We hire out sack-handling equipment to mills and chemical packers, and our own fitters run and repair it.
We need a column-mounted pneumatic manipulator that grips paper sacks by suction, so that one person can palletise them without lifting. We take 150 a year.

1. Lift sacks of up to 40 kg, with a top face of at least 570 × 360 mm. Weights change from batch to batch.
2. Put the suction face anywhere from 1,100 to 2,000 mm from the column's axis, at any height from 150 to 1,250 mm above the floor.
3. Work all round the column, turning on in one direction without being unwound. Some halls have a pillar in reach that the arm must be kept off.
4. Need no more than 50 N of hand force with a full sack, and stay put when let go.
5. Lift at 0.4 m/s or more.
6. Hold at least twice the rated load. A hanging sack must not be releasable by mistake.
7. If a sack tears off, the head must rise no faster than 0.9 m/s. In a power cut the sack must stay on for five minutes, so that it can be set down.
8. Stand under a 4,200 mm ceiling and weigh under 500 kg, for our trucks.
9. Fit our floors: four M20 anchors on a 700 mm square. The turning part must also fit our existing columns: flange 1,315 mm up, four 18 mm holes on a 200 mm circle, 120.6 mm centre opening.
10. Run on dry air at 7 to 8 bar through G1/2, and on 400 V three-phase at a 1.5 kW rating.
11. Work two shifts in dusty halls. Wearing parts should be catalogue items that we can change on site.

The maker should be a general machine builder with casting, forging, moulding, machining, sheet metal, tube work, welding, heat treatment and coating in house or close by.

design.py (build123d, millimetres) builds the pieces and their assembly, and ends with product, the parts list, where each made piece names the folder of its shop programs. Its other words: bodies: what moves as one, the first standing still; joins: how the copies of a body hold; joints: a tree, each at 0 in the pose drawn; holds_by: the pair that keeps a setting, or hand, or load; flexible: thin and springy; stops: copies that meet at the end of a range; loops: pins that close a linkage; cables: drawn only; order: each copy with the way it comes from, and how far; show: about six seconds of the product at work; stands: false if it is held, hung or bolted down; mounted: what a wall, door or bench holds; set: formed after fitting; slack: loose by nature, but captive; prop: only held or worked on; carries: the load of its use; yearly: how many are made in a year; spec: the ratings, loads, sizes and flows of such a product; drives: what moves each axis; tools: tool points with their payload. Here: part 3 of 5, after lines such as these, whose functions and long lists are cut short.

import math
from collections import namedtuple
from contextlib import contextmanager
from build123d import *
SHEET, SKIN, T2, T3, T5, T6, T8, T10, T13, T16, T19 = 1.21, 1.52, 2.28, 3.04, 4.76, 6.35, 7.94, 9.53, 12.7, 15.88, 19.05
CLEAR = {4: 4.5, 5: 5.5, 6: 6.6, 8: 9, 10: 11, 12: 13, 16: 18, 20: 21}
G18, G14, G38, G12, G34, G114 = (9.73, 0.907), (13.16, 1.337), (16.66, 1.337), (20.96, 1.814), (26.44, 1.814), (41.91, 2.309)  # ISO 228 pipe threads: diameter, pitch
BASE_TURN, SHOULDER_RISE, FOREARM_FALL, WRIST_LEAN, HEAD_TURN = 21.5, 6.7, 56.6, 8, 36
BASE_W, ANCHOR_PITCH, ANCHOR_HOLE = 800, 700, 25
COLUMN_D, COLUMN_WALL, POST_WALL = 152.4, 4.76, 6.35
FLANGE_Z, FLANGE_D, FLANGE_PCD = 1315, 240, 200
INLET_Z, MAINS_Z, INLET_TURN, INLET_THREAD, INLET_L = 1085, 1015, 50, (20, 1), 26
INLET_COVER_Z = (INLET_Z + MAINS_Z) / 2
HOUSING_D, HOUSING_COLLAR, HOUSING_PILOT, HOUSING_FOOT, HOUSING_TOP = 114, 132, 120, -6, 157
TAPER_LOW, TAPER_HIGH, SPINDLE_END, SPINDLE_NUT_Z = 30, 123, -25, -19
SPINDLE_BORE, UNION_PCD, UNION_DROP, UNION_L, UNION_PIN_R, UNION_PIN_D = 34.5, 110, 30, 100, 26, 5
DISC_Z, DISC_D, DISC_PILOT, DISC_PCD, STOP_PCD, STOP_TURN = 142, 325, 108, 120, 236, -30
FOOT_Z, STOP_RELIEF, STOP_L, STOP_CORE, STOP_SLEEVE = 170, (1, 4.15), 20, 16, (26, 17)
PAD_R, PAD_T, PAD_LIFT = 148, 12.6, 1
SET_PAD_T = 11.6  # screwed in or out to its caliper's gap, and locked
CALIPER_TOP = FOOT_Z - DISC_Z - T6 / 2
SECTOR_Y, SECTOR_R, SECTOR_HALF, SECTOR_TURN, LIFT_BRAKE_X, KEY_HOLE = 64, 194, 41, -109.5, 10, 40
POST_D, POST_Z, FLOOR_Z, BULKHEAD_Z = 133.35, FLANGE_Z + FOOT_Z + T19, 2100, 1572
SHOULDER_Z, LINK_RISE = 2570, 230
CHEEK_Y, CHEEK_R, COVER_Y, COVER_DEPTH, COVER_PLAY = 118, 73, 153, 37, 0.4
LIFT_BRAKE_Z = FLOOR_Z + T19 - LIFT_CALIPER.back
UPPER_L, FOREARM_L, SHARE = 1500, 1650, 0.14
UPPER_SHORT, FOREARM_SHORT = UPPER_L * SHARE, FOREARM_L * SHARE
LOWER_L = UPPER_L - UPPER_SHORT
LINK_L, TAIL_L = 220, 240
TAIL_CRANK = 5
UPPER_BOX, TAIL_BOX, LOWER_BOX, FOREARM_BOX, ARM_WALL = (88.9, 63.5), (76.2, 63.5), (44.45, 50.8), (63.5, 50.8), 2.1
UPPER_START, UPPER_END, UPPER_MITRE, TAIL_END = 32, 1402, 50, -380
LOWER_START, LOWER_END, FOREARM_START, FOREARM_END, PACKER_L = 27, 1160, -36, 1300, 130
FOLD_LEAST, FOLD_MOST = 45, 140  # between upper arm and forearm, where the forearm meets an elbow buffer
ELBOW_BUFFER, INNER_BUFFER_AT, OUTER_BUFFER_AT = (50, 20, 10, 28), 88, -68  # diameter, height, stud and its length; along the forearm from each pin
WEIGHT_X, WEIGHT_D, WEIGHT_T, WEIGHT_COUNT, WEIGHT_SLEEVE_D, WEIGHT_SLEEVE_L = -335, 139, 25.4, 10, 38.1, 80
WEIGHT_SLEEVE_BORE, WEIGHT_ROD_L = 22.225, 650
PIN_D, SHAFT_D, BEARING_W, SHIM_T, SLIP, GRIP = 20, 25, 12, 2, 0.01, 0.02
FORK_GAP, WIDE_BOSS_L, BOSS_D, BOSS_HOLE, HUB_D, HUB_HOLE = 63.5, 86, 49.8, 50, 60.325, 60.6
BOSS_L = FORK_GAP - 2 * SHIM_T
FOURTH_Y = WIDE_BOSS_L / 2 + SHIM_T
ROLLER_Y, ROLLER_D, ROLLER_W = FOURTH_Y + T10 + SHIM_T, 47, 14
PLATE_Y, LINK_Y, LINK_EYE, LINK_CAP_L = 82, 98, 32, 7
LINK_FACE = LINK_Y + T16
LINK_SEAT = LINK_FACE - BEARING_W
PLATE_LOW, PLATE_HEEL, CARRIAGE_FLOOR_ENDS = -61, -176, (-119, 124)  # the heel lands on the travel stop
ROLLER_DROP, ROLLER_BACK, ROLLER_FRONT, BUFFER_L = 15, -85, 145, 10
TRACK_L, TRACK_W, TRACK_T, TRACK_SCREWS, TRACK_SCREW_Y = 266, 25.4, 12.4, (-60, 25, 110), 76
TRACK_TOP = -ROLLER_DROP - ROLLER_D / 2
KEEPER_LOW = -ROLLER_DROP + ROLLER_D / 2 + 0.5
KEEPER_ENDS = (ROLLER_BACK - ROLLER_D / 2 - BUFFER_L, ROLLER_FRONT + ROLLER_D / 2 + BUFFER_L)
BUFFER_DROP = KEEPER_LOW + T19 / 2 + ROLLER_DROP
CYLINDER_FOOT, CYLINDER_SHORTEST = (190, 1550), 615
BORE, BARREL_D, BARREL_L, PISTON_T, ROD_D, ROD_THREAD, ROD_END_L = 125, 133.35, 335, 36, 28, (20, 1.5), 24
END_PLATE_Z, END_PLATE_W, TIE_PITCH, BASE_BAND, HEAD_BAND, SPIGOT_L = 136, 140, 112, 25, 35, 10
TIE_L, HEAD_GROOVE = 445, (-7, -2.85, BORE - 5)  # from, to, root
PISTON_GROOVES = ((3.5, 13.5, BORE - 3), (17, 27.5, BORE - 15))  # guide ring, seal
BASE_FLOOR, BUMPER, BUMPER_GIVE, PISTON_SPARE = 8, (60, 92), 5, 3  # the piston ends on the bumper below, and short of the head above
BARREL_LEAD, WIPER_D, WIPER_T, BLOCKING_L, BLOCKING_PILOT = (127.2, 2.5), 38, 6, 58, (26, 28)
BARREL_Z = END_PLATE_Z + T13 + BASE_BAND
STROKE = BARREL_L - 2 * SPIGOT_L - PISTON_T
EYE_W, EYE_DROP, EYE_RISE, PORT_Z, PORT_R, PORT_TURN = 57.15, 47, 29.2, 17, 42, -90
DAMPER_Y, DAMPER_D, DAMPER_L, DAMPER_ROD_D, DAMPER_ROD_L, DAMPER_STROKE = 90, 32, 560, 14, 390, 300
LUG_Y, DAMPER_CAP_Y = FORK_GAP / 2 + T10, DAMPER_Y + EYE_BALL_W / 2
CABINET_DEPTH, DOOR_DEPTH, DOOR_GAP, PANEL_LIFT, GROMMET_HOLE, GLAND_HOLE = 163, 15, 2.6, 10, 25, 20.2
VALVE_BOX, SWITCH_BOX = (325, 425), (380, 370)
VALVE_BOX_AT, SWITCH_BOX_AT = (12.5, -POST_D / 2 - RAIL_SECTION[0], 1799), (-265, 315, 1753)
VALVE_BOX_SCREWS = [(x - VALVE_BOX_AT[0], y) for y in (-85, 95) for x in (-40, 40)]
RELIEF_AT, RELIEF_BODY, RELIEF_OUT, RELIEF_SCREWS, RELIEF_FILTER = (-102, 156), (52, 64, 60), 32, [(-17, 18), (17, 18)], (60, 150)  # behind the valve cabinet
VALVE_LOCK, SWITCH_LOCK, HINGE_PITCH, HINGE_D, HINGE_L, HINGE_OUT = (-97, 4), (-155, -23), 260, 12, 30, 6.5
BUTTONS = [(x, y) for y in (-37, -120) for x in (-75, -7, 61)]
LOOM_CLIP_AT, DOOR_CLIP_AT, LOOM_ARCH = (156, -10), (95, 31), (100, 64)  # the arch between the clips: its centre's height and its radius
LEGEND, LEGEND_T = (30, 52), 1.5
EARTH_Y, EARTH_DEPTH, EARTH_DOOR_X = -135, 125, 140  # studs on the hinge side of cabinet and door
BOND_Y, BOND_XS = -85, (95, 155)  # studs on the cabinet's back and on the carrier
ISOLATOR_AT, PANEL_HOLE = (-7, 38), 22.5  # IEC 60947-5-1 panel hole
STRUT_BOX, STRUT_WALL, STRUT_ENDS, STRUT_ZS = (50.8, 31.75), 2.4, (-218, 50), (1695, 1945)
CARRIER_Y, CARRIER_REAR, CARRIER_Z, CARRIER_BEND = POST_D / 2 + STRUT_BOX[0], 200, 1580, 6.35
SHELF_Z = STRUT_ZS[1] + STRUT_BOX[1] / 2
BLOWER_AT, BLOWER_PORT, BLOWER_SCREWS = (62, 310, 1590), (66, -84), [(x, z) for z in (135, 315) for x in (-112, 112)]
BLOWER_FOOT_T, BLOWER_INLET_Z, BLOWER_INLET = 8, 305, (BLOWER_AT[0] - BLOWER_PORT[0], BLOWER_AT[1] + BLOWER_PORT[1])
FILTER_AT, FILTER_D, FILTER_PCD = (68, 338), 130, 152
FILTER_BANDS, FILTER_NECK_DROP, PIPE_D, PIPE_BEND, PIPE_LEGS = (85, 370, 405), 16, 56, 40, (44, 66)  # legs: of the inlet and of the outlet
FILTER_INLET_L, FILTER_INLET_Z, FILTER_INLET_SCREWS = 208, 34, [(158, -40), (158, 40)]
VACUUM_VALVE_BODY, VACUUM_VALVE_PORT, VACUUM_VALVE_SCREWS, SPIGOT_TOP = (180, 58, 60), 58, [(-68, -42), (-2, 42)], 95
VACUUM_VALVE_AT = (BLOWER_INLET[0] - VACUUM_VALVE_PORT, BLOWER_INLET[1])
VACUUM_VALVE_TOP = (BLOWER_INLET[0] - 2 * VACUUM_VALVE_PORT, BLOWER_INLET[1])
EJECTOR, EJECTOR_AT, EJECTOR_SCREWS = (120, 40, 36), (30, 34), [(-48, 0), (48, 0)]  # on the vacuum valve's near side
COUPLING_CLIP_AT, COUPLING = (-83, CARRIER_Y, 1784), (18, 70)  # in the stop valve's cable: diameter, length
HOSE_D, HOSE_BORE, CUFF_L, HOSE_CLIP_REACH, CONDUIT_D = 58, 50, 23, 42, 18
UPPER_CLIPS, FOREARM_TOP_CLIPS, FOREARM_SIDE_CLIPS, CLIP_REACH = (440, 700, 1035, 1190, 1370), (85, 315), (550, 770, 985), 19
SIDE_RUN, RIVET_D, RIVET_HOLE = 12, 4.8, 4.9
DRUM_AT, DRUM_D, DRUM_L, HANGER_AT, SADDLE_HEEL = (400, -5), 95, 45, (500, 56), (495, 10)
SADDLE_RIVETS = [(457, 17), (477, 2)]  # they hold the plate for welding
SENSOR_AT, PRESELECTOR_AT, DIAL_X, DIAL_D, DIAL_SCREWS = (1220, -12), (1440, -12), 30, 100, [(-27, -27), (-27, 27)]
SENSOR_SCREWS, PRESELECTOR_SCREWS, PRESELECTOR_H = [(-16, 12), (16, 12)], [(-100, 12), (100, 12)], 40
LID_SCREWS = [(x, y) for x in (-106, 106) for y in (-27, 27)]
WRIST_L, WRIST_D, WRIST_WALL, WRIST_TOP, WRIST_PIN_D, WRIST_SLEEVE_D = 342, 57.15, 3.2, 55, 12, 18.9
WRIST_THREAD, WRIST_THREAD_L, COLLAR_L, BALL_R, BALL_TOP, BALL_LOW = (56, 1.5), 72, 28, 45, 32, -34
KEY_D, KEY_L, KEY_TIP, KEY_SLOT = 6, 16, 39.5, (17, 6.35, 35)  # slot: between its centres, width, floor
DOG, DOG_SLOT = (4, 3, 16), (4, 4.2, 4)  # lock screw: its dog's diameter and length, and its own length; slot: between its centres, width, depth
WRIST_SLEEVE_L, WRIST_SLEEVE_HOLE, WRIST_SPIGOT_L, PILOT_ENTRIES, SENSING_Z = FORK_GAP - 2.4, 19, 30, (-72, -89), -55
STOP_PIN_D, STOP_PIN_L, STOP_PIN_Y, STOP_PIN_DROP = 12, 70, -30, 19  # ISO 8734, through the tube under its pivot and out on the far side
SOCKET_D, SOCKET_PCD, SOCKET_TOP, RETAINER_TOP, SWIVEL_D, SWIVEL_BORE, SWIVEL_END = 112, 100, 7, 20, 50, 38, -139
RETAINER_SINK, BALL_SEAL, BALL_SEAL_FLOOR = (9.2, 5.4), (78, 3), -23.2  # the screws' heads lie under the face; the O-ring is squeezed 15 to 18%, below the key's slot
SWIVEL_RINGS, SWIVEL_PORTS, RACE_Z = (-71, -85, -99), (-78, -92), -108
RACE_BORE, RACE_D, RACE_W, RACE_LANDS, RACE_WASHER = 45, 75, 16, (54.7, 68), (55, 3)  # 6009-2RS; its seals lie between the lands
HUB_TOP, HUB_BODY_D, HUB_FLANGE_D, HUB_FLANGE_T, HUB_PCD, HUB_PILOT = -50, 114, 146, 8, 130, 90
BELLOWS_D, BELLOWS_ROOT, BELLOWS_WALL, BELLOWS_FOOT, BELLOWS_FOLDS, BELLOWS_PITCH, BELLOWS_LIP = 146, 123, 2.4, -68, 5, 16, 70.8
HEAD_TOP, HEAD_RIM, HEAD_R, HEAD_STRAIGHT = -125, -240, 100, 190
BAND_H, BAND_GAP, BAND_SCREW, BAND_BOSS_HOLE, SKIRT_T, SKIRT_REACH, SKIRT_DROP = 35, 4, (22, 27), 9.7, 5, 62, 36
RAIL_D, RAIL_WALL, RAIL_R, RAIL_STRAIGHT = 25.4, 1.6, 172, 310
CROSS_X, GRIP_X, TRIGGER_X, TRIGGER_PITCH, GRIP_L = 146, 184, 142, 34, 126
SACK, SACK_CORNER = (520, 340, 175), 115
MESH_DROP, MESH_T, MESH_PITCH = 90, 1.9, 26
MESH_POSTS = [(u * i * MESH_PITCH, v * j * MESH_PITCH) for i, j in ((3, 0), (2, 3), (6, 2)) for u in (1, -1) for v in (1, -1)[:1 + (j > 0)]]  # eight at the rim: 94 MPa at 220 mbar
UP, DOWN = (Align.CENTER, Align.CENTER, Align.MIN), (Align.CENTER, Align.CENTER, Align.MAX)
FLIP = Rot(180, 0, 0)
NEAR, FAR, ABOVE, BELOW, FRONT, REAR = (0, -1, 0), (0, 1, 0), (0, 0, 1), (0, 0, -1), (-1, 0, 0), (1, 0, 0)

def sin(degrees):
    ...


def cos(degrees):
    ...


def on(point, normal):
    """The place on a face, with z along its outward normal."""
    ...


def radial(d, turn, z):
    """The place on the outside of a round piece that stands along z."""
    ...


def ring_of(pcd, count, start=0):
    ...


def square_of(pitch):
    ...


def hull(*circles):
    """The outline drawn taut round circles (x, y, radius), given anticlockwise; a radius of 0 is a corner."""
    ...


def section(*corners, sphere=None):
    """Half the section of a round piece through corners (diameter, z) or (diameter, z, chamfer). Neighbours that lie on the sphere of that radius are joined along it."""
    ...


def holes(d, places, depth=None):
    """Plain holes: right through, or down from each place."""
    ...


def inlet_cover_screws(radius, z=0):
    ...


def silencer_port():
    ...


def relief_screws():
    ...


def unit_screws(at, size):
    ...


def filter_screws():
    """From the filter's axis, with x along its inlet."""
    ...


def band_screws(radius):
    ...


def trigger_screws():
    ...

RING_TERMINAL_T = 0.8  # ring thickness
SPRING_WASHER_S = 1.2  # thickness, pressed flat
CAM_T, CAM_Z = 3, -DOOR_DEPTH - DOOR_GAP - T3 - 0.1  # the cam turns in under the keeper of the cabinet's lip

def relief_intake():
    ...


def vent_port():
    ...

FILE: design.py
def ejector_seat():
    return Plane((EJECTOR_AT[0], -VACUUM_VALVE_BODY[1] / 2, EJECTOR_AT[1]), x_dir=REAR, z_dir=NEAR).location


def valve_spigots():
    """Their tips: from the filter, to the blower and to the relief valve."""
    return [Location((-VACUUM_VALVE_PORT, 0, SPIGOT_TOP), (0, 0, -90)), Pos(VACUUM_VALVE_PORT, 0, -30) * FLIP, Location((-VACUUM_VALVE_BODY[0] / 2 - 25, 0, 32), (0, -90, 180))]


def make_vacuum_valve():
    with BuildPart() as valve:
        Box(*VACUUM_VALVE_BODY, align=UP)
        with Locations((-35, 0, 0)):
            Box(86, 100, 6, align=UP)
        with Locations(*valve_spigots()):
            Cylinder(HOSE_BORE / 2, 40, align=DOWN)
        holes(CLEAR[6], [(x, y, 6) for x, y in VACUUM_VALVE_SCREWS], 6)
        holes(G34[0], [vent_port()], 14)
        holes(5, [ejector_seat() * Pos(*place) for place in EJECTOR_SCREWS], 12)
    return valve.part


def make_ejector():
    with BuildPart() as ejector:
        with BuildSketch():
            RectangleRounded(*EJECTOR[:2], 4)
        extrude(amount=EJECTOR[2])
        holes(CLEAR[5], EJECTOR_SCREWS)
    return ejector.part


def make_coupling():
    """Plug and socket, screwed together."""
    d, length = COUPLING
    with BuildPart() as coupling:
        revolve(section((0, 0), (d - 7, 0), (d - 3, 12), (d - 3, 24), (d, 24, 1), (d, length - 24, 1), (d - 3, length - 24), (d - 3, length - 12), (d - 7, length), (0, length)), Axis.Z)
    return coupling.part


def make_vacuum_sensor():
    with BuildPart() as sensor:
        with BuildSketch():
            RectangleRounded(50, 48, 5)
        extrude(amount=PRESELECTOR_H)
        with Locations(Location((0, 24, 20), (-90, 0, 0))):
            Cylinder(8, 12, align=UP)
        holes(CLEAR[5], [(x, -y) for x, y in SENSOR_SCREWS])
    return sensor.part


def make_sensor_plug():
    with BuildPart() as plug:
        Box(46, 24, 26)
        chamfer(plug.edges().filter_by(Axis.X), 4)
    return plug.part


def preselector_threads():
    return [(x, y, PRESELECTOR_H) for x, y in [*((DIAL_X + x, y) for x, y in DIAL_SCREWS), *LID_SCREWS]]


def make_preselector_body():
    with BuildPart() as body:
        with BuildSketch():
            RectangleRounded(230, 70, 8)
        extrude(amount=PRESELECTOR_H)
        with Locations((DIAL_X, 0, PRESELECTOR_H)):
            Cylinder(28.5, 10, align=UP)
        with Locations((-50, 0, PRESELECTOR_H)):  # the cycle counter's window
            Box(26, 20, 3, mode=Mode.SUBTRACT)
        holes(12.1, [(DIAL_X, 0, PRESELECTOR_H + 10)], 20)
        holes(CLEAR[5], [(x, -y) for x, y in PRESELECTOR_SCREWS])
        holes(4, preselector_threads(), 10)
    return body.part


def make_preselector_knob():
    with BuildPart() as knob:
        revolve(section((0, -20), (12, -20), (12, 0.1), (40, 0.1), (37, 22, 3), (0, 22)), Axis.Z)
        extrude(Pos(0, 0, 2) * hull((0, 0, 9), (26, 0, 2)), 12)
    return knob.part


def make_sack():
    with BuildPart() as sack:
        with BuildSketch():
            RectangleRounded(*SACK[:2], SACK_CORNER)
        extrude(amount=-SACK[2])
        fillet(sack.edges().group_by(Axis.Z)[0], 85)
        fillet(sack.edges().group_by(Axis.Z)[-1], 8)
    return sack.part


TRIGGER_PIVOT = 13


def make_trigger_valve():
    with BuildPart() as valve:
        Box(24, 22, 19, align=UP)
        with BuildSketch():
            SlotCenterToCenter(TRIGGER_PITCH, 11, rotation=90)
        extrude(amount=5)
        with Locations(Location((0, 0, TRIGGER_PIVOT), (90, 0, 0))):
            Cylinder(8.1, 14.2, mode=Mode.SUBTRACT)
        holes(CLEAR[4], trigger_screws())
    return valve.part


def make_trigger():
    with BuildPart() as lever:
        with BuildSketch(Plane.XZ):
            Circle(8)
            Polygon((-3, 0), (3, 0), (2, 55), (-5, 90), (-12, 112), (-18, 110), (-12, 88), (-6, 55), align=None)
        extrude(amount=7, both=True)
    return lever.part


# Layout: each copy's place, body, joins and step of assembly

PLACES, BODIES, JOINS, ORDER = {}, {"column": []}, [], []
BENCH = [ORDER]


def at(frame, x=0, y=0, z=0):
    return [round(v, 3) for v in (frame * Pos(x, y, z)).position]


def way(frame, x=0, y=0, z=1):
    return [round(v, 6) for v in ((frame * Pos(x, y, z)).position - frame.position).normalized()]


def planar(x, z, rise):
    """The frame of a link: x toward the load at this rise, y up, z along the pins."""
    return Plane((x, 0, z), x_dir=(-cos(rise), 0, sin(rise)), z_dir=FAR).location


def outward(frame, z):
    return [frame * Pos(0, 0, z), frame * FLIP * Pos(0, 0, z)]


def copy(name, place, body, **joins):
    PLACES.setdefault(name, []).append(place)
    label = f"{name}-{len(PLACES[name])}"
    BODIES.setdefault(body, []).append(label)
    JOINS.extend([label, other, kind] for kind, others in joins.items() for other in ([others] if isinstance(others, str) else others))
    return label


def step(labels, side, travel, **more):
    first = not BENCH[-1]
    BENCH[-1].append({"put": labels, **(more or ({} if first else {"from": list(side), "travel": travel}))})


def put(name, place, body, side=None, travel=60, **joins):
    """One copy in a step of its own; unless told otherwise it comes down its own z."""
    label = copy(name, place, body, **joins)
    step([label], side or way(place), travel)
    return label


def pair(name, frame, inside, thickness, body, travel=60, far=None, **joins):
    """A plate on either side of the arms' plane; far names the one behind it, where that differs."""
    return [put(plate, frame * Pos(0, 0, z), body, way(frame, z=side), travel, **joins) for plate, side, z in ((far or name, 1, inside), (name, -1, -inside - thickness))]


def screws(kind, d, length, places, body):
    labels = [copy(f"{kind} M{d}x{length}", place, body) for place in places]
    for side in dict.fromkeys(tuple(way(place)) for place in places):
        step([label for label, place in zip(labels, places) if tuple(way(place)) == side], side, length + 5)
    return labels

@contextmanager
def aside(name, side=ABOVE, travel=200, **more):
    """What is put within is built on the bench, and then fitted as one."""
    BENCH.append([])
    yield
    ORDER.append({"group": name, "steps": BENCH.pop()})
    step(["@" + name], side, travel, **more)


def bearing(code, place, seat, outer_body, inner_body):
    outer = copy(f"Bearing {code} outer", place, outer_body, **({"press": seat} if seat else {}))
    step([outer, copy(f"Bearing {code} inner", place, inner_body)], way(place), 30)
    return outer


def terminal(tag, body):
    step([copy("Ring terminal", tag, body), copy("Terminal sleeve", tag, body)], way(tag), 30)


def fit_boss(frame, seat, body, pin_body, length=BOSS_L, spacer="Pivot spacer", code="6004", shim="Shim", rows=1):
    """Bearings at both ends with a spacer between their inner rings, and a shim outside each."""
    ends = outward(frame, length / 2 - rows * BEARING_W)
    for row in range(rows):
        bearing(code, ends[0] * Pos(0, 0, row * BEARING_W), seat, body, pin_body)
    put(spacer, ends[1] * FLIP, pin_body, way(ends[1]), length)
    for row in range(rows):
        bearing(code, ends[1] * Pos(0, 0, row * BEARING_W), seat, body, pin_body)
    for end in ends if shim else ():
        put(shim, end * Pos(0, 0, rows * BEARING_W), pin_body, travel=15)


def cap_ends(frame, half, body, cap="Pin cap", screw=("Button screw", 8, 16), thickness=T3):
    for end in outward(frame, half):
        put(cap, end, body, travel=10)
        screws(*screw, [end * Pos(0, 0, thickness)], body)


def pin_up(frame, body, name, half=FORK_GAP / 2 + T10, **ends):
    put(name, frame, body, NEAR, 2 * half + 5)
    cap_ends(frame, half, body, **ends)


def corner_angle(a, b, across):
    return math.degrees(math.acos((a ** 2 + b ** 2 - across ** 2) / (2 * a * b)))


def lever_rise(lift):
    """With the piston moved so far from where it is drawn."""
    x, z = CYLINDER_FOOT[0], CYLINDER_FOOT[1] - SHOULDER_Z + LINK_RISE
    return TAIL_CRANK - math.degrees(math.atan2(z, x)) - corner_angle(math.hypot(x, z), TAIL_L, SPAN.length + lift)


COLUMN, FLANGE = Rot(0, 0, BASE_TURN), Rot(0, 0, BASE_TURN) * Pos(0, 0, FLANGE_Z)
UPPER = planar(0, SHOULDER_Z, SHOULDER_RISE)
FOLD = Rot(0, 0, -SHOULDER_RISE - FOREARM_FALL)
FOREARM, FOURTH = UPPER * Pos(UPPER_L, 0, 0) * FOLD, UPPER * Pos(UPPER_SHORT, 0, 0) * FOLD
LOWER = FOURTH * Pos(FOREARM_SHORT, 0, 0) * FOLD.inverse()
LEVER_RISE = math.degrees(math.asin((LOWER.position.Z + ROLLER_DROP - SHOULDER_Z + LINK_RISE) / LINK_L))
LEVER, GUIDE = planar(0, SHOULDER_Z - LINK_RISE, LEVER_RISE), planar(0, SHOULDER_Z, LEVER_RISE)
CARRIAGE, TAIL = LEVER * Pos(LINK_L, 0, 0) * Rot(0, 0, -LEVER_RISE), LEVER * Rot(0, 0, 180 - TAIL_CRANK)
ROLLER_AT = CARRIAGE.position.X - LOWER.position.X
TAIL_PIN, FOOT_PIN = TAIL * Pos(TAIL_L, 0, 0), planar(*CYLINDER_FOOT, 0)
SPAN = TAIL_PIN.position - FOOT_PIN.position
CYLINDER = Pos(FOOT_PIN.position) * Rot(0, math.degrees(math.atan2(SPAN.X, SPAN.Z)), 0)
EXTENDED = SPAN.length - CYLINDER_SHORTEST
LIFT_RANGE = [round(-EXTENDED, 2), round(STROKE - PISTON_SPARE - EXTENDED, 2)]  # 1,770 mm at the head; the travel stops are raised to take off the last 330 or more, which would lie below the floor
TRAVEL_STOP_TOP = SHOULDER_Z - LINK_RISE + LINK_L * sin(lever_rise(LIFT_RANGE[1])) + PLATE_LOW
INLET = Rot(0, 0, INLET_TURN)
WRIST_PIN = FOREARM * Pos(FOREARM_L, 0, 0)
WRIST = Pos(WRIST_PIN.position) * Rot(0, WRIST_LEAN, 0)
BALL = WRIST * Pos(0, 0, -WRIST_L)
HEAD = Pos(BALL.position) * Rot(0, 0, HEAD_TURN)
SOCKET = Pos(BALL.position)
SLEW_BRAKE = Pos(-PAD_R, 0, FLANGE_Z + DISC_Z + T6 / 2)
LIFT_BRAKE = Plane((LIFT_BRAKE_X, SECTOR_Y, LIFT_BRAKE_Z), x_dir=ABOVE, z_dir=NEAR).location
VALVE = Plane(VALVE_BOX_AT, x_dir=REAR, z_dir=NEAR).location
SWITCH = Plane(SWITCH_BOX_AT, x_dir=NEAR, z_dir=FRONT).location
DOOR_FACE = Pos(0, 0, CABINET_DEPTH + DOOR_GAP + DOOR_DEPTH)
LOOM_CLIP = SWITCH * Pos(*LOOM_CLIP_AT, SHEET + PANEL_LIFT + T6) * Rot(0, 0, 90)
CABINET_STUD = SWITCH * Plane((SWITCH_BOX[0] / 2 - SHEET, EARTH_Y, EARTH_DEPTH), x_dir=BELOW, z_dir=FRONT).location
DOOR_STUD = SWITCH * DOOR_FACE * Plane((EARTH_DOOR_X, EARTH_Y, -SHEET), x_dir=FAR, z_dir=BELOW).location
CABINET_TAGS, DOOR_TAG = [CABINET_STUD * Pos(0, 0, 1 + k * RING_TERMINAL_T) * Rot(0, 0, -90 * k) for k in range(2)], DOOR_STUD * Pos(0, 0, 1)
BACK_STUD, CARRIER_STUD = (SWITCH * Plane((x, BOND_Y, z), x_dir=FAR, z_dir=BELOW).location for x, z in zip(BOND_XS, (0, -T5)))
BACK_TAG, CARRIER_TAG = BACK_STUD * Pos(0, 0, 1), CARRIER_STUD * Pos(0, 0, 1)
CLIP_STUD = SWITCH * DOOR_FACE * Plane((*DOOR_CLIP_AT, -SHEET), x_dir=FRONT, z_dir=BELOW).location
DOOR_CLIP = CLIP_STUD * Pos(0, 0, 1)
COLUMN_TAG = FLANGE * Pos(UNION_PCD / 2, 0, HOUSING_FOOT - SPRING_WASHER_S) * Rot(0, 0, 105) * FLIP
BLADE_FACE = -FORK_GAP / 2 - T10
SENSOR, PRESELECTOR = (FOREARM * Pos(*place, BLADE_FACE) * FLIP for place in (SENSOR_AT, PRESELECTOR_AT))
SOCKET_PORTS = [SOCKET * Rot(0, 0, turn) * Pos(SWIVEL_BORE / 2 - 0.5, 0, z) * Rot(0, -90, 0) for turn, z in zip((0, 180), SWIVEL_PORTS)]
WRIST_PORTS = [WRIST * radial(WRIST_D, 90, z) for z in (SENSING_Z, *PILOT_ENTRIES)]
LOOM_CLIPS = [FOREARM * Pos(PRESELECTOR_AT[0] + x, PRESELECTOR_AT[1] + y, -BLADE_FACE) for x, y in PRESELECTOR_SCREWS]
TRIGGERS = [HEAD * Rot(0, 0, turn) * Pos(TRIGGER_X, 0, HEAD_TOP + T6) for turn in (0, 180)]
SHELF_TOP = SHELF_Z + T6
FILTER, VACUUM_VALVE = Pos(*FILTER_AT, SHELF_TOP) * Rot(0, 0, 180), Pos(*VACUUM_VALVE_AT, SHELF_TOP)
FILTER_TOP = Pos(*FILTER_AT, SHELF_TOP + FILTER_BANDS[2] - FILTER_NECK_DROP) * Rot(0, 0, math.degrees(math.atan2(VACUUM_VALVE_TOP[1] - FILTER_AT[1], VACUUM_VALVE_TOP[0] - FILTER_AT[0])))
FILTER_INLET = FILTER * Location((FILTER_INLET_L, 0, FILTER_INLET_Z + PIPE_LEGS[0] + CUFF_L), (0, 0, 90))
FILTER_OUTLET = Pos(*VACUUM_VALVE_TOP, FILTER_TOP.position.Z - PIPE_LEGS[1] - CUFF_L) * FLIP
BLOWER_SPIGOT, VALVE_SPIGOTS = Pos(*BLOWER_INLET, BLOWER_AT[2] + BLOWER_INLET_Z), [VACUUM_VALVE * spigot for spigot in valve_spigots()]
EJECTOR_SEAT, COUPLING_CLIP = VACUUM_VALVE * ejector_seat(), Plane(COUPLING_CLIP_AT, x_dir=REAR, z_dir=NEAR).location
COUPLING_END = COUPLING_CLIP * Location((COUPLING[1] / 2, CLIP_REACH, CONDUIT_D / 2 + 1.3), (0, -90, 0))
RELIEF_SPIGOT = VALVE * Pos(*RELIEF_AT) * Location((-RELIEF_BODY[0] / 2 - CUFF_L, 0, -RELIEF_OUT), (0, -90, 0))
WRIST_SPIGOT = WRIST * Pos(0, 0, WRIST_TOP + WRIST_SPIGOT_L)
CLIPS_UPPER = [UPPER * Pos(x, UPPER_BOX[0] / 2, 0) * Rot(-90, 0, 0) for x in UPPER_CLIPS]
CLIPS_TOP = [FOREARM * Pos(x, FOREARM_BOX[0] / 2, 0) * Rot(-90, 0, 0) for x in FOREARM_TOP_CLIPS]
CLIPS_SIDE = [FOREARM * Pos(x, SIDE_RUN - CLIP_REACH, -FOREARM_BOX[1] / 2) * Rot(0, 180, 0) for x in FOREARM_SIDE_CLIPS]
SADDLE = FOREARM * Pos(0, 0, -FOREARM_BOX[1] / 2 - T3)
HOSE_CLIP = FOREARM * Pos(*HANGER_AT, FOREARM_BOX[1] / 2 + 4) * Rot(0, 0, 180)


def build_column():
    base = put("Base plate", COLUMN, "column")
    tube = put("Column tube", INLET * Pos(0, 0, T16), "column", weld=base)
    places = [COLUMN * Rot(0, 0, 225 + 90 * k) * Pos(0, T8 / 2, T16) * Rot(90, 0, 0) for k in range(4)]
    gussets = [put("Gusset" if k else "Chain gusset", place, "column", way(place, 1, 1, 0), 100, weld=[base, tube]) for k, place in enumerate(places)]
    put("Column flange", FLANGE * Pos(0, 0, -T19), "column", weld=tube)
    for name, z in (("Anchor stud", 56), ("Anchor washer", T16), ("Nut M20", T16 + 3)):
        step([copy(name, COLUMN * Pos(x, y, z), "column") for x, y in square_of(ANCHOR_PITCH)], ABOVE, 70)
    step([copy("Parking chain", places[0], "column", linked=gussets[0])], ABOVE, 0, in_place="opened")


def fit_inlet():
    """The two lines are fitted to the union on the bench. Draw cords bring their ends out of the column, and they are made up on the cover before it goes on."""
    cover = INLET * Pos(0, 0, INLET_COVER_Z)
    with aside("inlet", way(INLET, 1, 0, 0), 60):
        put("Inlet cover", cover, "column")
        for name, nut, z in (("Air inlet", "Inlet nut", INLET_Z), ("Mains gland", "Gland nut", MAINS_Z)):
            place = radial(COLUMN_D + 2 * T3, INLET_TURN, z)
            put(name, place, "column", travel=30)
            put(nut, place * Pos(0, 0, -T3) * FLIP, "column", travel=30)
    screws("Button screw", 5, 10, [cover * place for place in inlet_cover_screws(COLUMN_D / 2 + T3)], "column")


def build_turret():
    foot = put("Turret foot", Pos(0, 0, FLANGE_Z + FOOT_Z), "turret")
    put("Spindle", Pos(0, 0, FLANGE_Z), "turret", BELOW, weld=foot)
    pair("Cylinder lug", FOOT_PIN, FORK_GAP / 2, T10, "turret", weld=foot)
    with aside("post"):
        post = put("Post", Pos(0, 0, POST_Z), "turret", weld=foot)
        put("Bulkhead", Pos(0, 0, BULKHEAD_Z), "turret", BELOW, 90, weld=post)
    floor = put("Fork floor", Pos(0, 0, FLOOR_Z), "turret", weld=post)
    pair("Fork cheek", planar(0, SHOULDER_Z, 90), CHEEK_Y, T13, "turret", weld=floor)
    for _, y in VALVE_BOX_SCREWS[::2]:
        put("Cabinet rail", VALVE * Pos(-VALVE_BOX_AT[0], y, 0), "turret", weld=post)
    struts = [put("Strut", Pos(0, (POST_D + STRUT_BOX[0]) / 2, z), "turret", FAR, weld=post) for z in STRUT_ZS]
    carrier = put("Carrier", Pos(0, 0, 0), "turret", FAR, weld=struts)
    put("Earth stud", CARRIER_STUD, "turret", travel=20, weld=carrier)
    put("Shelf", Pos(0, 0, SHELF_Z), "turret", weld=[carrier, struts[1]])


def build_slew():
    housing = put("Slew housing", FLANGE, "column")
    put("Housing flange", FLANGE, "column", BELOW, weld=housing)
    for place in (FLANGE * Pos(0, 0, TAPER_HIGH), FLANGE * Pos(0, 0, TAPER_LOW) * FLIP):
        step([copy("Slew bearing cup", place, "column", press=housing), copy("Slew bearing cone", place, "turret")], way(place), 60)
    for place in (FLANGE * Pos(0, 0, HOUSING_TOP - 1) * FLIP, FLANGE * Pos(0, 0, HOUSING_FOOT + 1)):
        put("Slew seal", place, "column", way(place, z=-1), press=housing)
    disc = FLANGE * Pos(0, 0, DISC_Z)
    put("Brake disc", disc, "column")
    screws("Button screw", 6, 14, [disc * Pos(x, y, T6) for x, y in ring_of(DISC_PCD, 6, 30)], "column")
    stop = disc * Rot(0, 0, STOP_TURN) * Pos(STOP_PCD / 2, 0, 0)
    with aside("slew stop", BELOW, 30):
        core = put("Slew stop", stop, "column")
        put("Stop sleeve", stop * Pos(0, 0, -STOP_SLEEVE[1]), "column", travel=35, press=core)
    put("Thin nut M10", stop * Pos(0, 0, T6), "column")
    with aside("turret", ABOVE, 230):
        build_turret()
    put("Seal sleeve", Pos(0, 0, FLANGE_Z + SPINDLE_NUT_Z + 12), "turret", BELOW)
    put("Slew locknut", Pos(0, 0, FLANGE_Z + SPINDLE_NUT_Z), "turret", BELOW)
    put("Spring washer", COLUMN_TAG * Pos(0, 0, -SPRING_WASHER_S), "column", travel=30)
    terminal(COLUMN_TAG, "column")
    screws("Cap screw", 5, 8, [COLUMN_TAG * Pos(0, 0, RING_TERMINAL_T)], "column")
    spacers = [FLANGE * Pos(x, y, HOUSING_FOOT - UNION_DROP) for x, y in ring_of(UNION_PCD, 2, 90)]
    step([copy("Union spacer", place, "column") for place in spacers], BELOW, 40)
    step([copy("Union rotor", Pos(0, 0, FLANGE_Z + SPINDLE_END), "turret"), copy("Union stator", FLANGE * Pos(0, 0, HOUSING_FOOT - UNION_DROP), "column")], BELOW, 40)
    screws("Cap screw", 5, 40, [place * Pos(0, 0, -4) * FLIP for place in spacers], "column")


def build_caliper(frame, name, side, size, body, set_pad, actuator, pad, screw_l):
    with aside(name, side, 130):
        put(body, frame, "turret")
        put(set_pad, frame * Pos(0, 0, -T6 / 2 - size.gap - SET_PAD_T) * FLIP, "turret", way(frame), 80)
        put(f"Thin nut M{size.stud}", frame * Pos(0, 0, CALIPER_TOP - size.height) * FLIP, "turret", travel=15)
        rod = frame * Pos(0, 0, T6 / 2 + PAD_LIFT + PAD_T)
        with aside(name + " actuator", way(frame), 40):
            step([copy(actuator, frame * Pos(0, 0, CALIPER_TOP), "turret"), copy(f"{actuator} rod", rod, name)], ABOVE, 0)
            put(pad, rod, name, way(frame, z=-1), 30)
        screws("Cap screw", size.screw, screw_l, [frame * Pos(x, y, CALIPER_TOP + size.actuator_l) for x, y in square_of(size.pitch)], "turret")


def build_lever():
    hub = put("Lever hub", LEVER, "lever")
    for z in (FORK_GAP / 2, -FORK_GAP / 2 - T10):
        put("Lever tail", TAIL * Pos(0, 0, z), "lever", NEAR, LINK_FACE + z + 15, weld=hub)
    put("Brake sector", LEVER * Rot(0, 0, SECTOR_TURN) * Pos(0, 0, SECTOR_Y - T10 / 2), "lever", weld=hub)
    arms = [put("Lever arm", end, "lever", weld=hub) for end in outward(LEVER, LINK_Y)]
    fit_boss(LEVER, hub, "lever", "turret", 2 * LINK_FACE, "Hub spacer", "6005", "Cheek spacer", rows=2)
    for arm, end in zip(arms, outward(CARRIAGE, LINK_SEAT)):
        fit_link_eye(end, arm, "lever")


def fit_link_eye(end, link, body):
    bearing("6005", end, link, body, "carriage")
    put("Link stud", end * Pos(0, 0, PLATE_Y + T13 - LINK_SEAT), "carriage", way(end, z=-1), 25)


def screw_links(frame):
    for end in outward(frame, LINK_FACE):
        put("Link cap", end, "carriage", travel=15)
        screws("Bolt", 12, 40, [end * Pos(0, 0, LINK_CAP_L)], "carriage")


def build_carriage():
    level = CARRIAGE * Pos(0, TRACK_TOP - TRACK_T, 0) * Rot(-90, 0, 0)
    floor = put("Carriage floor", level * Pos(0, 0, -T10), "carriage")
    plates = pair("Carriage plate", CARRIAGE, PLATE_Y, T13, "carriage", weld=floor)
    for side, plate in zip((1, -1), plates):
        put("Keeper rail", CARRIAGE * Pos(sum(KEEPER_ENDS) / 2, KEEPER_LOW + T19 / 2, side * (PLATE_Y - TRACK_W / 2)), "carriage", (0, -side, 0), 30, weld=plate)
    for turn in (0, 180):
        put("Track", level * Pos(TRACK_SCREWS[1], 0, 0) * Rot(0, 0, turn) * Pos(0, PLATE_Y - TRACK_W / 2, 0), "carriage", FRONT, 300)
    screws("Button screw", 6, 20, [level * Pos(x, side * TRACK_SCREW_Y, -T10) * FLIP for x in TRACK_SCREWS for side in (1, -1)], "carriage")
    fit_buffers(0)


def fit_buffers(end):
    for side in (1, -1):
        place = CARRIAGE * Pos(KEEPER_ENDS[end], KEEPER_LOW + T19 / 2, side * (PLATE_Y - TRACK_W / 2)) * Rot(0, 180 * end - 90, 0)
        with aside(f"{('rear', 'front')[end]} {'far' if side > 0 else 'near'} buffer", way(place), 30):
            put("Buffer strap", place, "carriage")
            put("Buffer", place * Pos(0, -BUFFER_DROP, 0), "carriage", way(place, z=-1), 20)
        screws("Cap screw", 8, 25, [place * Pos(0, 0, T13)], "carriage")


def fit_elbow_buffer(pin, fold, along, blades, body):
    """Its face lies where the forearm's underside comes to at this fold."""
    place = pin * Rot(0, 0, -fold) * Pos(along, -FOREARM_BOX[0] / 2 - ELBOW_BUFFER[1], 0) * Rot(90, 0, 0)
    put("Buffer seat", place, body, way(place, z=-1), 150, weld=blades)
    put("Elbow buffer", place, body, way(place, z=-1), 35)


def build_upper_arm():
    body, half = "upper arm", UPPER_BOX[1] / 2
    tube = put("Upper tube", UPPER, body)
    doublers = pair("Shoulder doubler", UPPER, half, T6, body, weld=tube)
    tail = put("Tail tube", UPPER, body, way(UPPER, -1, 0, 0), 150, weld=doublers)
    shoulder = put("Shoulder boss", UPPER, body, travel=100, weld=doublers)
    middle = put("Wide boss", FOURTH, body, travel=100, weld=doublers)
    put("Weight sleeve", UPPER * Pos(WEIGHT_X, 0, -WEIGHT_SLEEVE_L / 2), body, travel=120, weld=tail)
    put("Tail end plate", UPPER * Pos(TAIL_END, 0, 0) * Rot(0, -90, 0) * Rot(0, 0, 90), body, weld=tail)
    cheeks = pair("Elbow cheek", UPPER * Pos(UPPER_L, 0, 0), half, T5, body, weld=tube)
    fit_elbow_buffer(UPPER * Pos(UPPER_L, 0, 0), FOLD_MOST, INNER_BUFFER_AT, cheeks, body)
    fit_boss(UPPER, shoulder, body, "turret", WIDE_BOSS_L, "Shoulder spacer", "6005", None)
    fit_boss(FOURTH, middle, body, "fourth link", WIDE_BOSS_L, "Wide spacer")


def build_lower_arm():
    body, half = "lower arm", LOWER_BOX[1] / 2
    tube = put("Lower tube", LOWER, body)
    eyes = pair("Roller eye", LOWER, half, T6, body, weld=tube)
    seat = put("Wide boss", LOWER, body, travel=100, weld=eyes)
    blades = fit_fork(LOWER, LOWER_END, LOWER_L, tube, "Lower fork blade", T5, body)
    fit_elbow_buffer(LOWER * Pos(LOWER_L, 0, 0), FOLD_LEAST, OUTER_BUFFER_AT, blades, body)
    fit_boss(LOWER, seat, body, "fourth link", WIDE_BOSS_L, "Wide spacer")


def fit_fork(frame, end, length, tube, blade, thickness, body, far_blade=None):
    packers = pair("Fork packer", frame * Pos(end, 0, 0), FORK_GAP / 2 - T6, T6, body, weld=tube)
    blades = pair(blade, frame * Pos(length, 0, 0), FORK_GAP / 2, thickness, body, far=far_blade)
    JOINS.extend([label, packer, "weld"] for label, packer in zip(blades, packers))
    return blades


def build_linkage():
    build_upper_arm()
    with aside("lower arm", BELOW, 60):
        build_lower_arm()
    pair("Fourth link", FOURTH, FOURTH_Y, T10, "fourth link")
    pin_up(FOURTH, "fourth link", "Long pin", FOURTH_Y + T10)
    put("Roller shaft", LOWER, "fourth link", NEAR, 150)
    for end, roller in zip(outward(LOWER, ROLLER_Y), ("far roller", "near roller")):
        put("Shim", end * Pos(0, 0, -SHIM_T), "fourth link", travel=25)
        bearing("6204", end, None, roller, "fourth link")
    cap_ends(LOWER, ROLLER_Y + ROLLER_W, "fourth link")


def build_forearm():
    tube = put("Forearm tube", FOREARM, "forearm")
    pivots = [(FOREARM, "upper arm"), (FOREARM * Pos(FOREARM_SHORT, 0, 0), "lower arm")]
    seats = [put("Pivot boss", frame, "forearm", travel=70, weld=tube) for frame, _ in pivots]
    put("Forearm end plate", FOREARM * Pos(FOREARM_START, 0, 0) * Rot(0, -90, 0) * Rot(0, 0, 90), "forearm", weld=tube)
    saddle = put("Saddle plate", SADDLE, "forearm", NEAR, weld=tube)
    step([copy("Saddle rivet", SADDLE * Pos(*place) * FLIP, "forearm") for place in SADDLE_RIVETS], NEAR, 15)
    put("Conduit drum", SADDLE * Pos(*DRUM_AT) * FLIP, "forearm", weld=saddle)
    fit_fork(FOREARM, FOREARM_END, FOREARM_L, tube, "Wrist fork blade", T10, "forearm", "Wrist stop blade")
    for (frame, other), seat in zip(pivots, seats):
        fit_boss(frame, seat, "forearm", other)


def build_cylinder():
    flat, top = CYLINDER * Rot(90, 0, 0), BARREL_Z + BARREL_L + HEAD_BAND
    plate = put("Cylinder foot plate", CYLINDER * Pos(0, 0, END_PLATE_Z), "barrel")
    legs = pair("Cylinder leg", flat, 14, T10, "barrel", weld=plate)
    fit_boss(flat, put("Pivot boss", flat, "barrel", travel=70, weld=legs), "barrel", "turret")
    put("Breather", CYLINDER * Pos(0, 0, END_PLATE_Z) * FLIP, "barrel", travel=15)
    base = put("Cylinder base", CYLINDER * Pos(0, 0, END_PLATE_Z + T13), "barrel")
    put("Bumper", CYLINDER * Pos(0, 0, END_PLATE_Z + T13 + BASE_FLOOR), "barrel", glue=base)
    put("Barrel", CYLINDER * Pos(0, 0, BARREL_Z), "barrel")
    piston = CYLINDER * Pos(0, 0, BARREL_Z + SPIGOT_L + EXTENDED)
    with aside("piston", way(CYLINDER), BARREL_L):
        put("Piston", piston, "rod")
        guide, seal = PISTON_GROOVES
        put("Guide ring", piston * Pos(0, 0, guide[0] + 0.15), "rod", way(piston, z=-1), 20)
        step([copy("Piston seal", piston * Pos(0, 0, seal[0] + 0.2), "rod", press="Piston-1")], ABOVE, 0, in_place="opened")
        put("Piston rod", piston * Pos(0, 0, PISTON_T), "rod")
    head = CYLINDER * Pos(0, 0, BARREL_Z + BARREL_L)
    with aside("cylinder head", way(CYLINDER), 220):
        gland = put("Cylinder head", head, "barrel")
        put("Rod bush", head * Pos(0, 0, -SPIGOT_L), "barrel", way(head, z=-1), press=gland)
        put("Rod seal", head * Pos(0, 0, HEAD_BAND - 0.15) * FLIP, "barrel", way(head))
        put("Head seal", head * Pos(0, 0, -4.9), "barrel", way(head, z=-1), 15)
        put("Blocking valve", head * radial(BARREL_D, PORT_TURN, PORT_Z), "barrel")
    with aside("top plate", way(CYLINDER), 200):
        lid = put("Cylinder top plate", CYLINDER * Pos(0, 0, top), "barrel")
        put("Rod wiper", CYLINDER * Pos(0, 0, top + T13 - WIPER_T), "barrel", travel=15, press=lid)
    ties = [CYLINDER * Pos(x, y, 0) for x, y in square_of(TIE_PITCH)]
    step([copy("Tie rod", tie * Pos(0, 0, top + T13 + 12), "barrel") for tie in ties], way(CYLINDER), TIE_L + 10)
    for end in (Pos(0, 0, top + T13), Pos(0, 0, END_PLATE_Z) * FLIP):
        step([copy("Nut M10", tie * end, "barrel") for tie in ties], way(CYLINDER * end), 20)
    eye = flat * Pos(0, SPAN.length, 0)
    fit_boss(eye, put("Rod eye", eye, "rod", way(CYLINDER), 30), "rod", "lever")


def build_damper():
    frame, pins = CYLINDER * Pos(0, DAMPER_Y, 0), ((FOOT_PIN, "turret"), (TAIL_PIN, "lever"))
    step([copy("Damper", frame, "damper"), copy("Damper rod", frame * Pos(0, 0, SPAN.length), "damper rod"),
          *(copy("Damper ball", pin * Pos(0, 0, DAMPER_Y), body) for pin, body in pins)], REAR, 0)
    for pin, body in pins:
        put("Damper spacer", pin * Pos(0, 0, LUG_Y), body, NEAR, 15)


def build_counterweight():
    axle = UPPER * Pos(WEIGHT_X, 0, 0)
    put("Weight rod", axle * Pos(0, 0, WEIGHT_ROD_L / 2), "upper arm", NEAR, WEIGHT_ROD_L)
    for end in outward(axle, WEIGHT_SLEEVE_L / 2):
        for k in range(WEIGHT_COUNT):
            put("Weight disc", end * Pos(0, 0, k * WEIGHT_T), "upper arm", travel=(WEIGHT_COUNT - k) * WEIGHT_T + 35)
        put("Washer M20", end * Pos(0, 0, WEIGHT_COUNT * WEIGHT_T), "upper arm")
        put("Weight nut", end * Pos(0, 0, WEIGHT_COUNT * WEIGHT_T + 3), "upper arm")


def hinge_place(frame, size, side=0):
    return frame * Pos(size[0] / 2 + HINGE_OUT, side * HINGE_PITCH / 2, CABINET_DEPTH + DOOR_GAP / 2) * Rot(-90, 0, 0)


def earth(tags, body):
    for tag in tags:
        terminal(tag, body)
    put("Spring washer", tags[-1] * Pos(0, 0, RING_TERMINAL_T), body, travel=15)
    put("Nut M5", tags[-1] * Pos(0, 0, RING_TERMINAL_T + SPRING_WASHER_S), body, travel=15)


def cuff(spigot, of, body="turret", travel=CUFF_L + 2):
    put("Hose cuff", spigot, body, travel=travel, clamp=of)


def build_cabinet(kind, frame, size, bolts, lock, units, glands):
    """Box, panel and door of the valve cabinet or of the switch cabinet."""
    door_body, lock_body, face, lift = f"{kind.lower()} door", f"{kind.lower()} lock", frame * DOOR_FACE, SHEET + PANEL_LIFT
    hinges = "Grey hinge" if kind == "Switch" else "Hinge"
    with aside(f"{kind.lower()} cabinet", way(frame), 120):
        box = put(f"{kind} cabinet", frame, "turret")
        put(f"{kind} lip", frame * Pos(0, 0, CABINET_DEPTH - T3), "turret", weld=box)
        for side in (1, -1):
            put(f"{hinges} pin half", hinge_place(frame, size, side), "turret", way(frame, 1, 0, 0), weld=box)
        if kind == "Switch":
            put("Earth stud", CABINET_STUD, "turret", travel=20, weld=box)
            earth(CABINET_TAGS, "turret")
            put("Earth stud", BACK_STUD, "turret", travel=20, weld=box)
            earth([BACK_TAG], "turret")
            for place in glands:
                put("Mains gland", frame * place, "turret", travel=15)
                put("Gland nut", frame * place * Pos(0, 0, -SHEET) * FLIP, "turret", travel=15)
        else:
            for place in glands:
                put("Grommet", frame * place, "turret", travel=15, snap=box)
            put("Exhaust silencer", frame * silencer_port(), "turret", travel=20)
            put("Silencer nut", frame * silencer_port() * Pos(0, 0, -SHEET) * FLIP, "turret", travel=20)
            put("Vacuum relief valve", frame * Pos(*RELIEF_AT), "turret", way(frame, z=-1))
            screws("Cap screw", 5, 10, [frame * Pos(x, y, SHEET) for x, y in relief_screws()], "turret")
            cuff(RELIEF_SPIGOT, "Vacuum relief valve-1")
            put("Relief filter", frame * Pos(*RELIEF_AT) * relief_intake(), "turret", travel=20)
    step([copy("Panel spacer", frame * Pos(x, y, SHEET), "turret") for x, y in bolts], way(frame), CABINET_DEPTH)
    with aside(f"{kind.lower()} panel", way(frame), CABINET_DEPTH):
        put(f"{kind} panel", frame * Pos(0, 0, lift), "turret")
        step([copy(name, frame * Pos(*place, lift + T6), "turret") for name, (place, _) in units.items()], way(frame), 20)
        screws("Cap screw", 5, 12, [frame * Pos(x, y, lift + T6 + 5) for unit in units.values() for x, y in unit_screws(*unit)], "turret")
        if kind == "Switch":
            put("Conduit clip", LOOM_CLIP, "turret")
            screws("Cap screw", 5, 8, [LOOM_CLIP * Pos(0, 0, 1)], "turret")
    screws("Cap screw", 8, 35 if kind == "Switch" else 30, [frame * Pos(x, y, lift + T6) for x, y in bolts], "turret")
    if kind == "Switch":
        step([copy("Locking nut M8", frame * Pos(x, y, -T5) * FLIP, "turret") for x, y in bolts], way(frame, z=-1), 20)
    with aside(door_body, path=[[0, 0, 30], [90 * v for v in way(frame)]]):
        leaf = put(f"{kind} door", face * Rot(0, 180, 0), door_body)
        seat = put(f"{kind} lip", face * Rot(0, 180, 0) * Pos(0, 0, DOOR_DEPTH - T3), door_body, weld=leaf)
        for side in (1, -1):
            put(f"{hinges} socket half", hinge_place(frame, size, side), door_body, way(frame, 1, 0, 0), weld=leaf)
        if kind == "Switch":
            put("Earth stud", DOOR_STUD, door_body, travel=20, weld=leaf)
            earth([DOOR_TAG], door_body)
            put("Clip stud", CLIP_STUD, door_body, travel=20, weld=leaf)
            put("Conduit clip", DOOR_CLIP, door_body, travel=20)
            put("Nut M5", DOOR_CLIP * Pos(0, 0, 1), door_body, travel=15)
        put(f"{kind} gasket", face * Rot(0, 180, 0), door_body, travel=20, glue=seat)
        keyhole, inside = face * Pos(*lock), way(frame, z=-1)
        step([copy(f"{kind} lock barrel", keyhole, door_body), copy(f"{kind} lock plug", keyhole, lock_body)], way(frame), 30)
        put("Lock nut", keyhole * Pos(0, 0, -SHEET) * FLIP, door_body, travel=30)
        put(f"{kind} lock cam", keyhole * Pos(0, 0, CAM_Z - CAM_T), lock_body, inside, 10)
        if kind == "Switch":
            isolator = face * Pos(*ISOLATOR_AT)
            step([copy("Isolator plate", isolator, door_body), copy("Isolator knob", isolator, "isolator")], way(frame), 30)
            put("Isolator block", isolator * Pos(0, 0, -SHEET), door_body, inside, 30)
            names = ("Pilot lamp", "Yellow button", "Warning lamp", "Black button", "Yellow button", "Yellow button")
            step([copy("Legend holder", face * Pos(*place), door_body) for place in BUTTONS], way(frame), 20)
            step([copy(name, face * Pos(*place, LEGEND_T), door_body) for name, place in zip(names, BUTTONS)], way(frame), 50)
            step([copy("Panel nut", face * Pos(x, y, -SHEET) * FLIP, door_body) for x, y in BUTTONS], inside, 50)

def build_vacuum_unit():
    earth([CARRIER_TAG], "turret")
    with aside("blower", FAR, 260):
        cuff(BLOWER_SPIGOT, put("Blower", Pos(*BLOWER_AT), "turret"), travel=70)
    bolts = [on((BLOWER_AT[0] + x, CARRIER_Y, BLOWER_AT[2] + z), NEAR) for x, z in BLOWER_SCREWS]
    screws("Bolt", 8, 25, bolts, "turret")
    step([copy("Locking nut M8", place * FLIP * Pos(0, 0, T5 + BLOWER_FOOT_T), "turret") for place in bolts], FAR, 15)
    with aside("vacuum valve", ABOVE, 150):
        valve = put("Vacuum valve", VACUUM_VALVE, "turret")
        put("Vent filter", VACUUM_VALVE * vent_port(), "turret", travel=20)
        put("Standby ejector", EJECTOR_SEAT, "turret")
        screws("Cap screw", 5, 45, [EJECTOR_SEAT * Pos(x, y, EJECTOR[2]) for x, y in EJECTOR_SCREWS], "turret")
        for spigot in VALVE_SPIGOTS:
            cuff(spigot, valve)
    step([copy("Filter base", FILTER, "turret"), copy("Filter inlet", FILTER, "turret")], ABOVE, 150)
    screws("Cap screw", 6, 12, [VACUUM_VALVE * Pos(x, y, 6) for x, y in VACUUM_VALVE_SCREWS] + [FILTER * Pos(x, y, 6) for x, y in filter_screws()], "turret")
    put("Filter canister", FILTER * Pos(0, 0, FILTER_BANDS[0]), "turret")
    put("Filter lid", FILTER_TOP * Pos(0, 0, FILTER_BANDS[1] - FILTER_BANDS[2] + FILTER_NECK_DROP), "turret")
    step([copy("Filter elbow", FILTER_TOP, "turret"), copy("Filter clip", FILTER_TOP * radial(FILTER_D + 14, 0, 0), "turret")], way(FILTER_TOP, 1, 0, 0), 60)
    for spigot, of in ((FILTER_INLET, "Filter inlet-1"), (FILTER_OUTLET, "Filter elbow-1")):
        cuff(spigot, of)
    clip = put("Conduit clip", COUPLING_CLIP, "turret", travel=20)
    put("Cable coupling", COUPLING_END, "turret", clamp=clip)
    screws("Cap screw", 5, 8, [COUPLING_CLIP * Pos(0, 0, 1)], "turret")


def dress_arms():
    put("Hanger bar", SADDLE * Pos(*HANGER_AT, T3), "forearm")
    screws("Cap screw", 6, 12, [SADDLE * Pos(*HANGER_AT) * FLIP], "forearm")
    put("Hose clip", HOSE_CLIP, "forearm")
    screws("Cap screw", 6, 12, [HOSE_CLIP * Pos(0, 0, 1)], "forearm")
    for clips, body in ((CLIPS_UPPER, "upper arm"), (CLIPS_TOP, "forearm"), (CLIPS_SIDE, "forearm")):
        step([copy("Conduit clip", place, body) for place in clips], way(clips[0]), 20)
        step([copy("Clip rivet", place * Pos(0, 0, 1), body) for place in clips], way(clips[0]), 15)
    dial = PRESELECTOR * Pos(DIAL_X, 0, PRESELECTOR_H)
    step([copy("Preselector", PRESELECTOR, "forearm"), copy("Preselector knob", dial * Pos(0, 0, 10), "knob")], NEAR, 30)
    put("Vacuum sensor", SENSOR, "forearm")
    put("Sensor plug", SENSOR * Pos(0, -36, 14), "forearm", way(SENSOR, 0, -1, 0))
    screws("Cap screw", 5, 45, [frame * Pos(x, -y, PRESELECTOR_H) for frame, places in ((PRESELECTOR, PRESELECTOR_SCREWS), (SENSOR, SENSOR_SCREWS)) for x, y in places], "forearm")
    put("Dial", dial, "forearm")
    screws("Cap screw", 4, 10, [dial * Pos(x, y, T3) for x, y in DIAL_SCREWS], "forearm")
    screws("Button screw", 4, 8, [PRESELECTOR * Pos(x, y, PRESELECTOR_H) for x, y in LID_SCREWS], "forearm")
    step([copy("Loom clip", place, "forearm") for place in LOOM_CLIPS], FAR, 20)
    screws("Cap screw", 5, 8, [place * Pos(0, 0, 1) for place in LOOM_CLIPS], "forearm")


def build_swivel():
    hub = put("Swivel hub", HEAD, "head")
    put("Swivel bush", HEAD * Pos(0, 0, HUB_TOP - 15), "head", press=hub)
    race = HEAD * Pos(0, 0, RACE_Z) * FLIP
    step([copy("Swivel bearing outer", race, "head", press=hub), copy("Swivel bearing inner", race, "socket")], BELOW, 50)
    put("Swivel circlip", race * Pos(0, 0, RACE_W), "head", snap=hub)
    with aside("socket", ABOVE, 100):
        put("Ball socket", SOCKET, "socket")
        for place in SOCKET_PORTS:  # a key through the hole drives its stud; its mouth looks up, and takes its tube straight from above
            step([copy("Swivel elbow", place, "socket")], BELOW, 0, path=[[6 * v for v in way(place)], [0, 0, -80]])
        for z in SWIVEL_RINGS[::-1]:
            step([copy("Swivel seal", HEAD * Pos(0, 0, z), "socket")], BELOW, 0, in_place="opened")
    put("Swivel washer", race * Pos(0, 0, RACE_W), "socket")
    put("Swivel locknut", race * Pos(0, 0, RACE_W + RACE_WASHER[1] + 10) * FLIP, "socket", BELOW)
    for turn, z in zip((180, 0), SWIVEL_PORTS):
        put("Fitting M5", HEAD * radial(HUB_BODY_D, turn, z), "head")


def build_head():
    ends = [HEAD * Rot(0, 0, turn) for turn in (0, 180)]
    halves = [end * Pos(HEAD_STRAIGHT / 2, 0, HEAD_RIM) for end in ends]
    top = put("Head top", HEAD * Pos(0, 0, HEAD_TOP - T6), "head")
    step([copy("Mesh stud", HEAD * Pos(x, y, HEAD_TOP - T6) * FLIP, "head", weld=top) for x, y in MESH_POSTS], BELOW, 20)
    walls = [put("Head wall", half, "head", BELOW, weld=top) for half in halves]
    crosses = [put("Cross plate", end * Pos(0, 0, HEAD_TOP), "head", weld=top) for end in ends]
    rails = [put("Rail half", end * Pos(0, 0, HEAD_TOP + T6 + RAIL_D / 2), "head", weld=cross) for end, cross in zip(ends, crosses)]
    JOINS.extend([[*walls, "weld"], [*rails, "weld"]])
    for end, half, wall, cross in zip(ends, halves, walls, crosses):
        put("Grip stud", end * Pos(GRIP_X, 0, HEAD_TOP + T6), "head", weld=cross)
        for place in band_screws(HEAD_R):
            put("Band boss", half * place, "head", travel=15, weld=wall)
    with aside("swivel", ABOVE, 60):
        build_swivel()
    screws("Cap screw", 6, 14, [HEAD * Pos(x, y, HEAD_TOP + HUB_FLANGE_T) for x, y in ring_of(HUB_PCD, 4, 45)], "head")
    mesh = HEAD * Pos(0, 0, HEAD_TOP - T6 - MESH_DROP)
    step([copy("Mesh spacer", mesh * Pos(*place), "head") for place in MESH_POSTS], BELOW, 120)
    put("Mesh", mesh * Pos(0, 0, -MESH_T), "head", BELOW)
    screws("Button screw", 6, 12, [mesh * Pos(x, y, -MESH_T) * FLIP for x, y in MESH_POSTS], "head")
    skirt = put("Skirt", HEAD * Pos(0, 0, HEAD_RIM), "head", BELOW)
    for half in halves:
        put("Rim band", half, "head", way(half, 1, 0, 0), 210, clamp=skirt)
        screws("Button screw", 5, 10, [half * place for place in band_screws(HEAD_R + BAND_GAP + SKIN)], "head")
    for end, valve, body in zip(ends, TRIGGERS, ("grip trigger", "guard trigger")):
        step([copy("Trigger valve", valve, "head"), copy("Trigger", valve * Pos(0, 0, TRIGGER_PIVOT), body)], ABOVE, 30)
        screws("Cap screw", 4, 10, [valve * Pos(x, y, 5) for x, y in trigger_screws()], "head")
        put("Grip", end * Pos(GRIP_X, 0, HEAD_TOP + T6), "head")
    put("Ball seal", SOCKET * Pos(0, 0, BALL_SEAL_FLOOR + BALL_SEAL[1] / 2), "socket")
    put("Wrist ball", BALL, "wrist", ABOVE)
    put("Ball key", SOCKET * radial(2 * KEY_TIP, 90, 0), "socket", travel=25, press="Ball socket-1")
    put("Ball retainer", SOCKET, "socket")
    screws("Cap screw", 5, 20, [SOCKET * Pos(x, y, RETAINER_TOP - RETAINER_SINK[1]) for x, y in ring_of(SOCKET_PCD, 4, 45)], "socket")
    step([copy("Bellows clip", HEAD * Rot(0, 0, -90) * Pos(0, 0, BELLOWS_FOOT + 1), "head", clamp="Bellows-1")], ABOVE, 110)
    with aside("wrist tube", way(WRIST), 60):
        tube = put("Wrist tube", WRIST, "wrist")
        seat = put("Wrist sleeve", WRIST_PIN * Pos(0, 0, -WRIST_SLEEVE_L / 2), "wrist", travel=70, weld=tube)
        spigot = put("Hose spigot", WRIST * Pos(0, 0, WRIST_TOP), "wrist", travel=20, weld=tube)
        put("Wrist stop pin", WRIST * on((0, STOP_PIN_Y, -STOP_PIN_DROP), FAR), "wrist", travel=STOP_PIN_L, press=tube)
        for end in outward(WRIST_PIN, WRIST_SLEEVE_L / 2):
            put("Wrist bush", end, "wrist", press=seat)
        step([copy("Tube gland", place, "wrist") for place in WRIST_PORTS[1:]], FAR, 10)
        put("Fitting M5", WRIST_PORTS[0], "wrist", travel=10)
        put("Wrist collar", BALL * Pos(0, 0, BALL_TOP), "wrist", way(WRIST, z=-1), 140)
        cuff(WRIST_SPIGOT, spigot, "wrist")
    put("Lock screw", BALL * radial(WRIST_THREAD[0] + 2 * (DOG[2] - DOG[1]), -90, 0), "wrist", travel=35)
    step([copy("Bellows", HEAD, "head", clamp="Swivel hub-1")], ABOVE, 0, in_place="opened")  # its lip is stretched over the collar
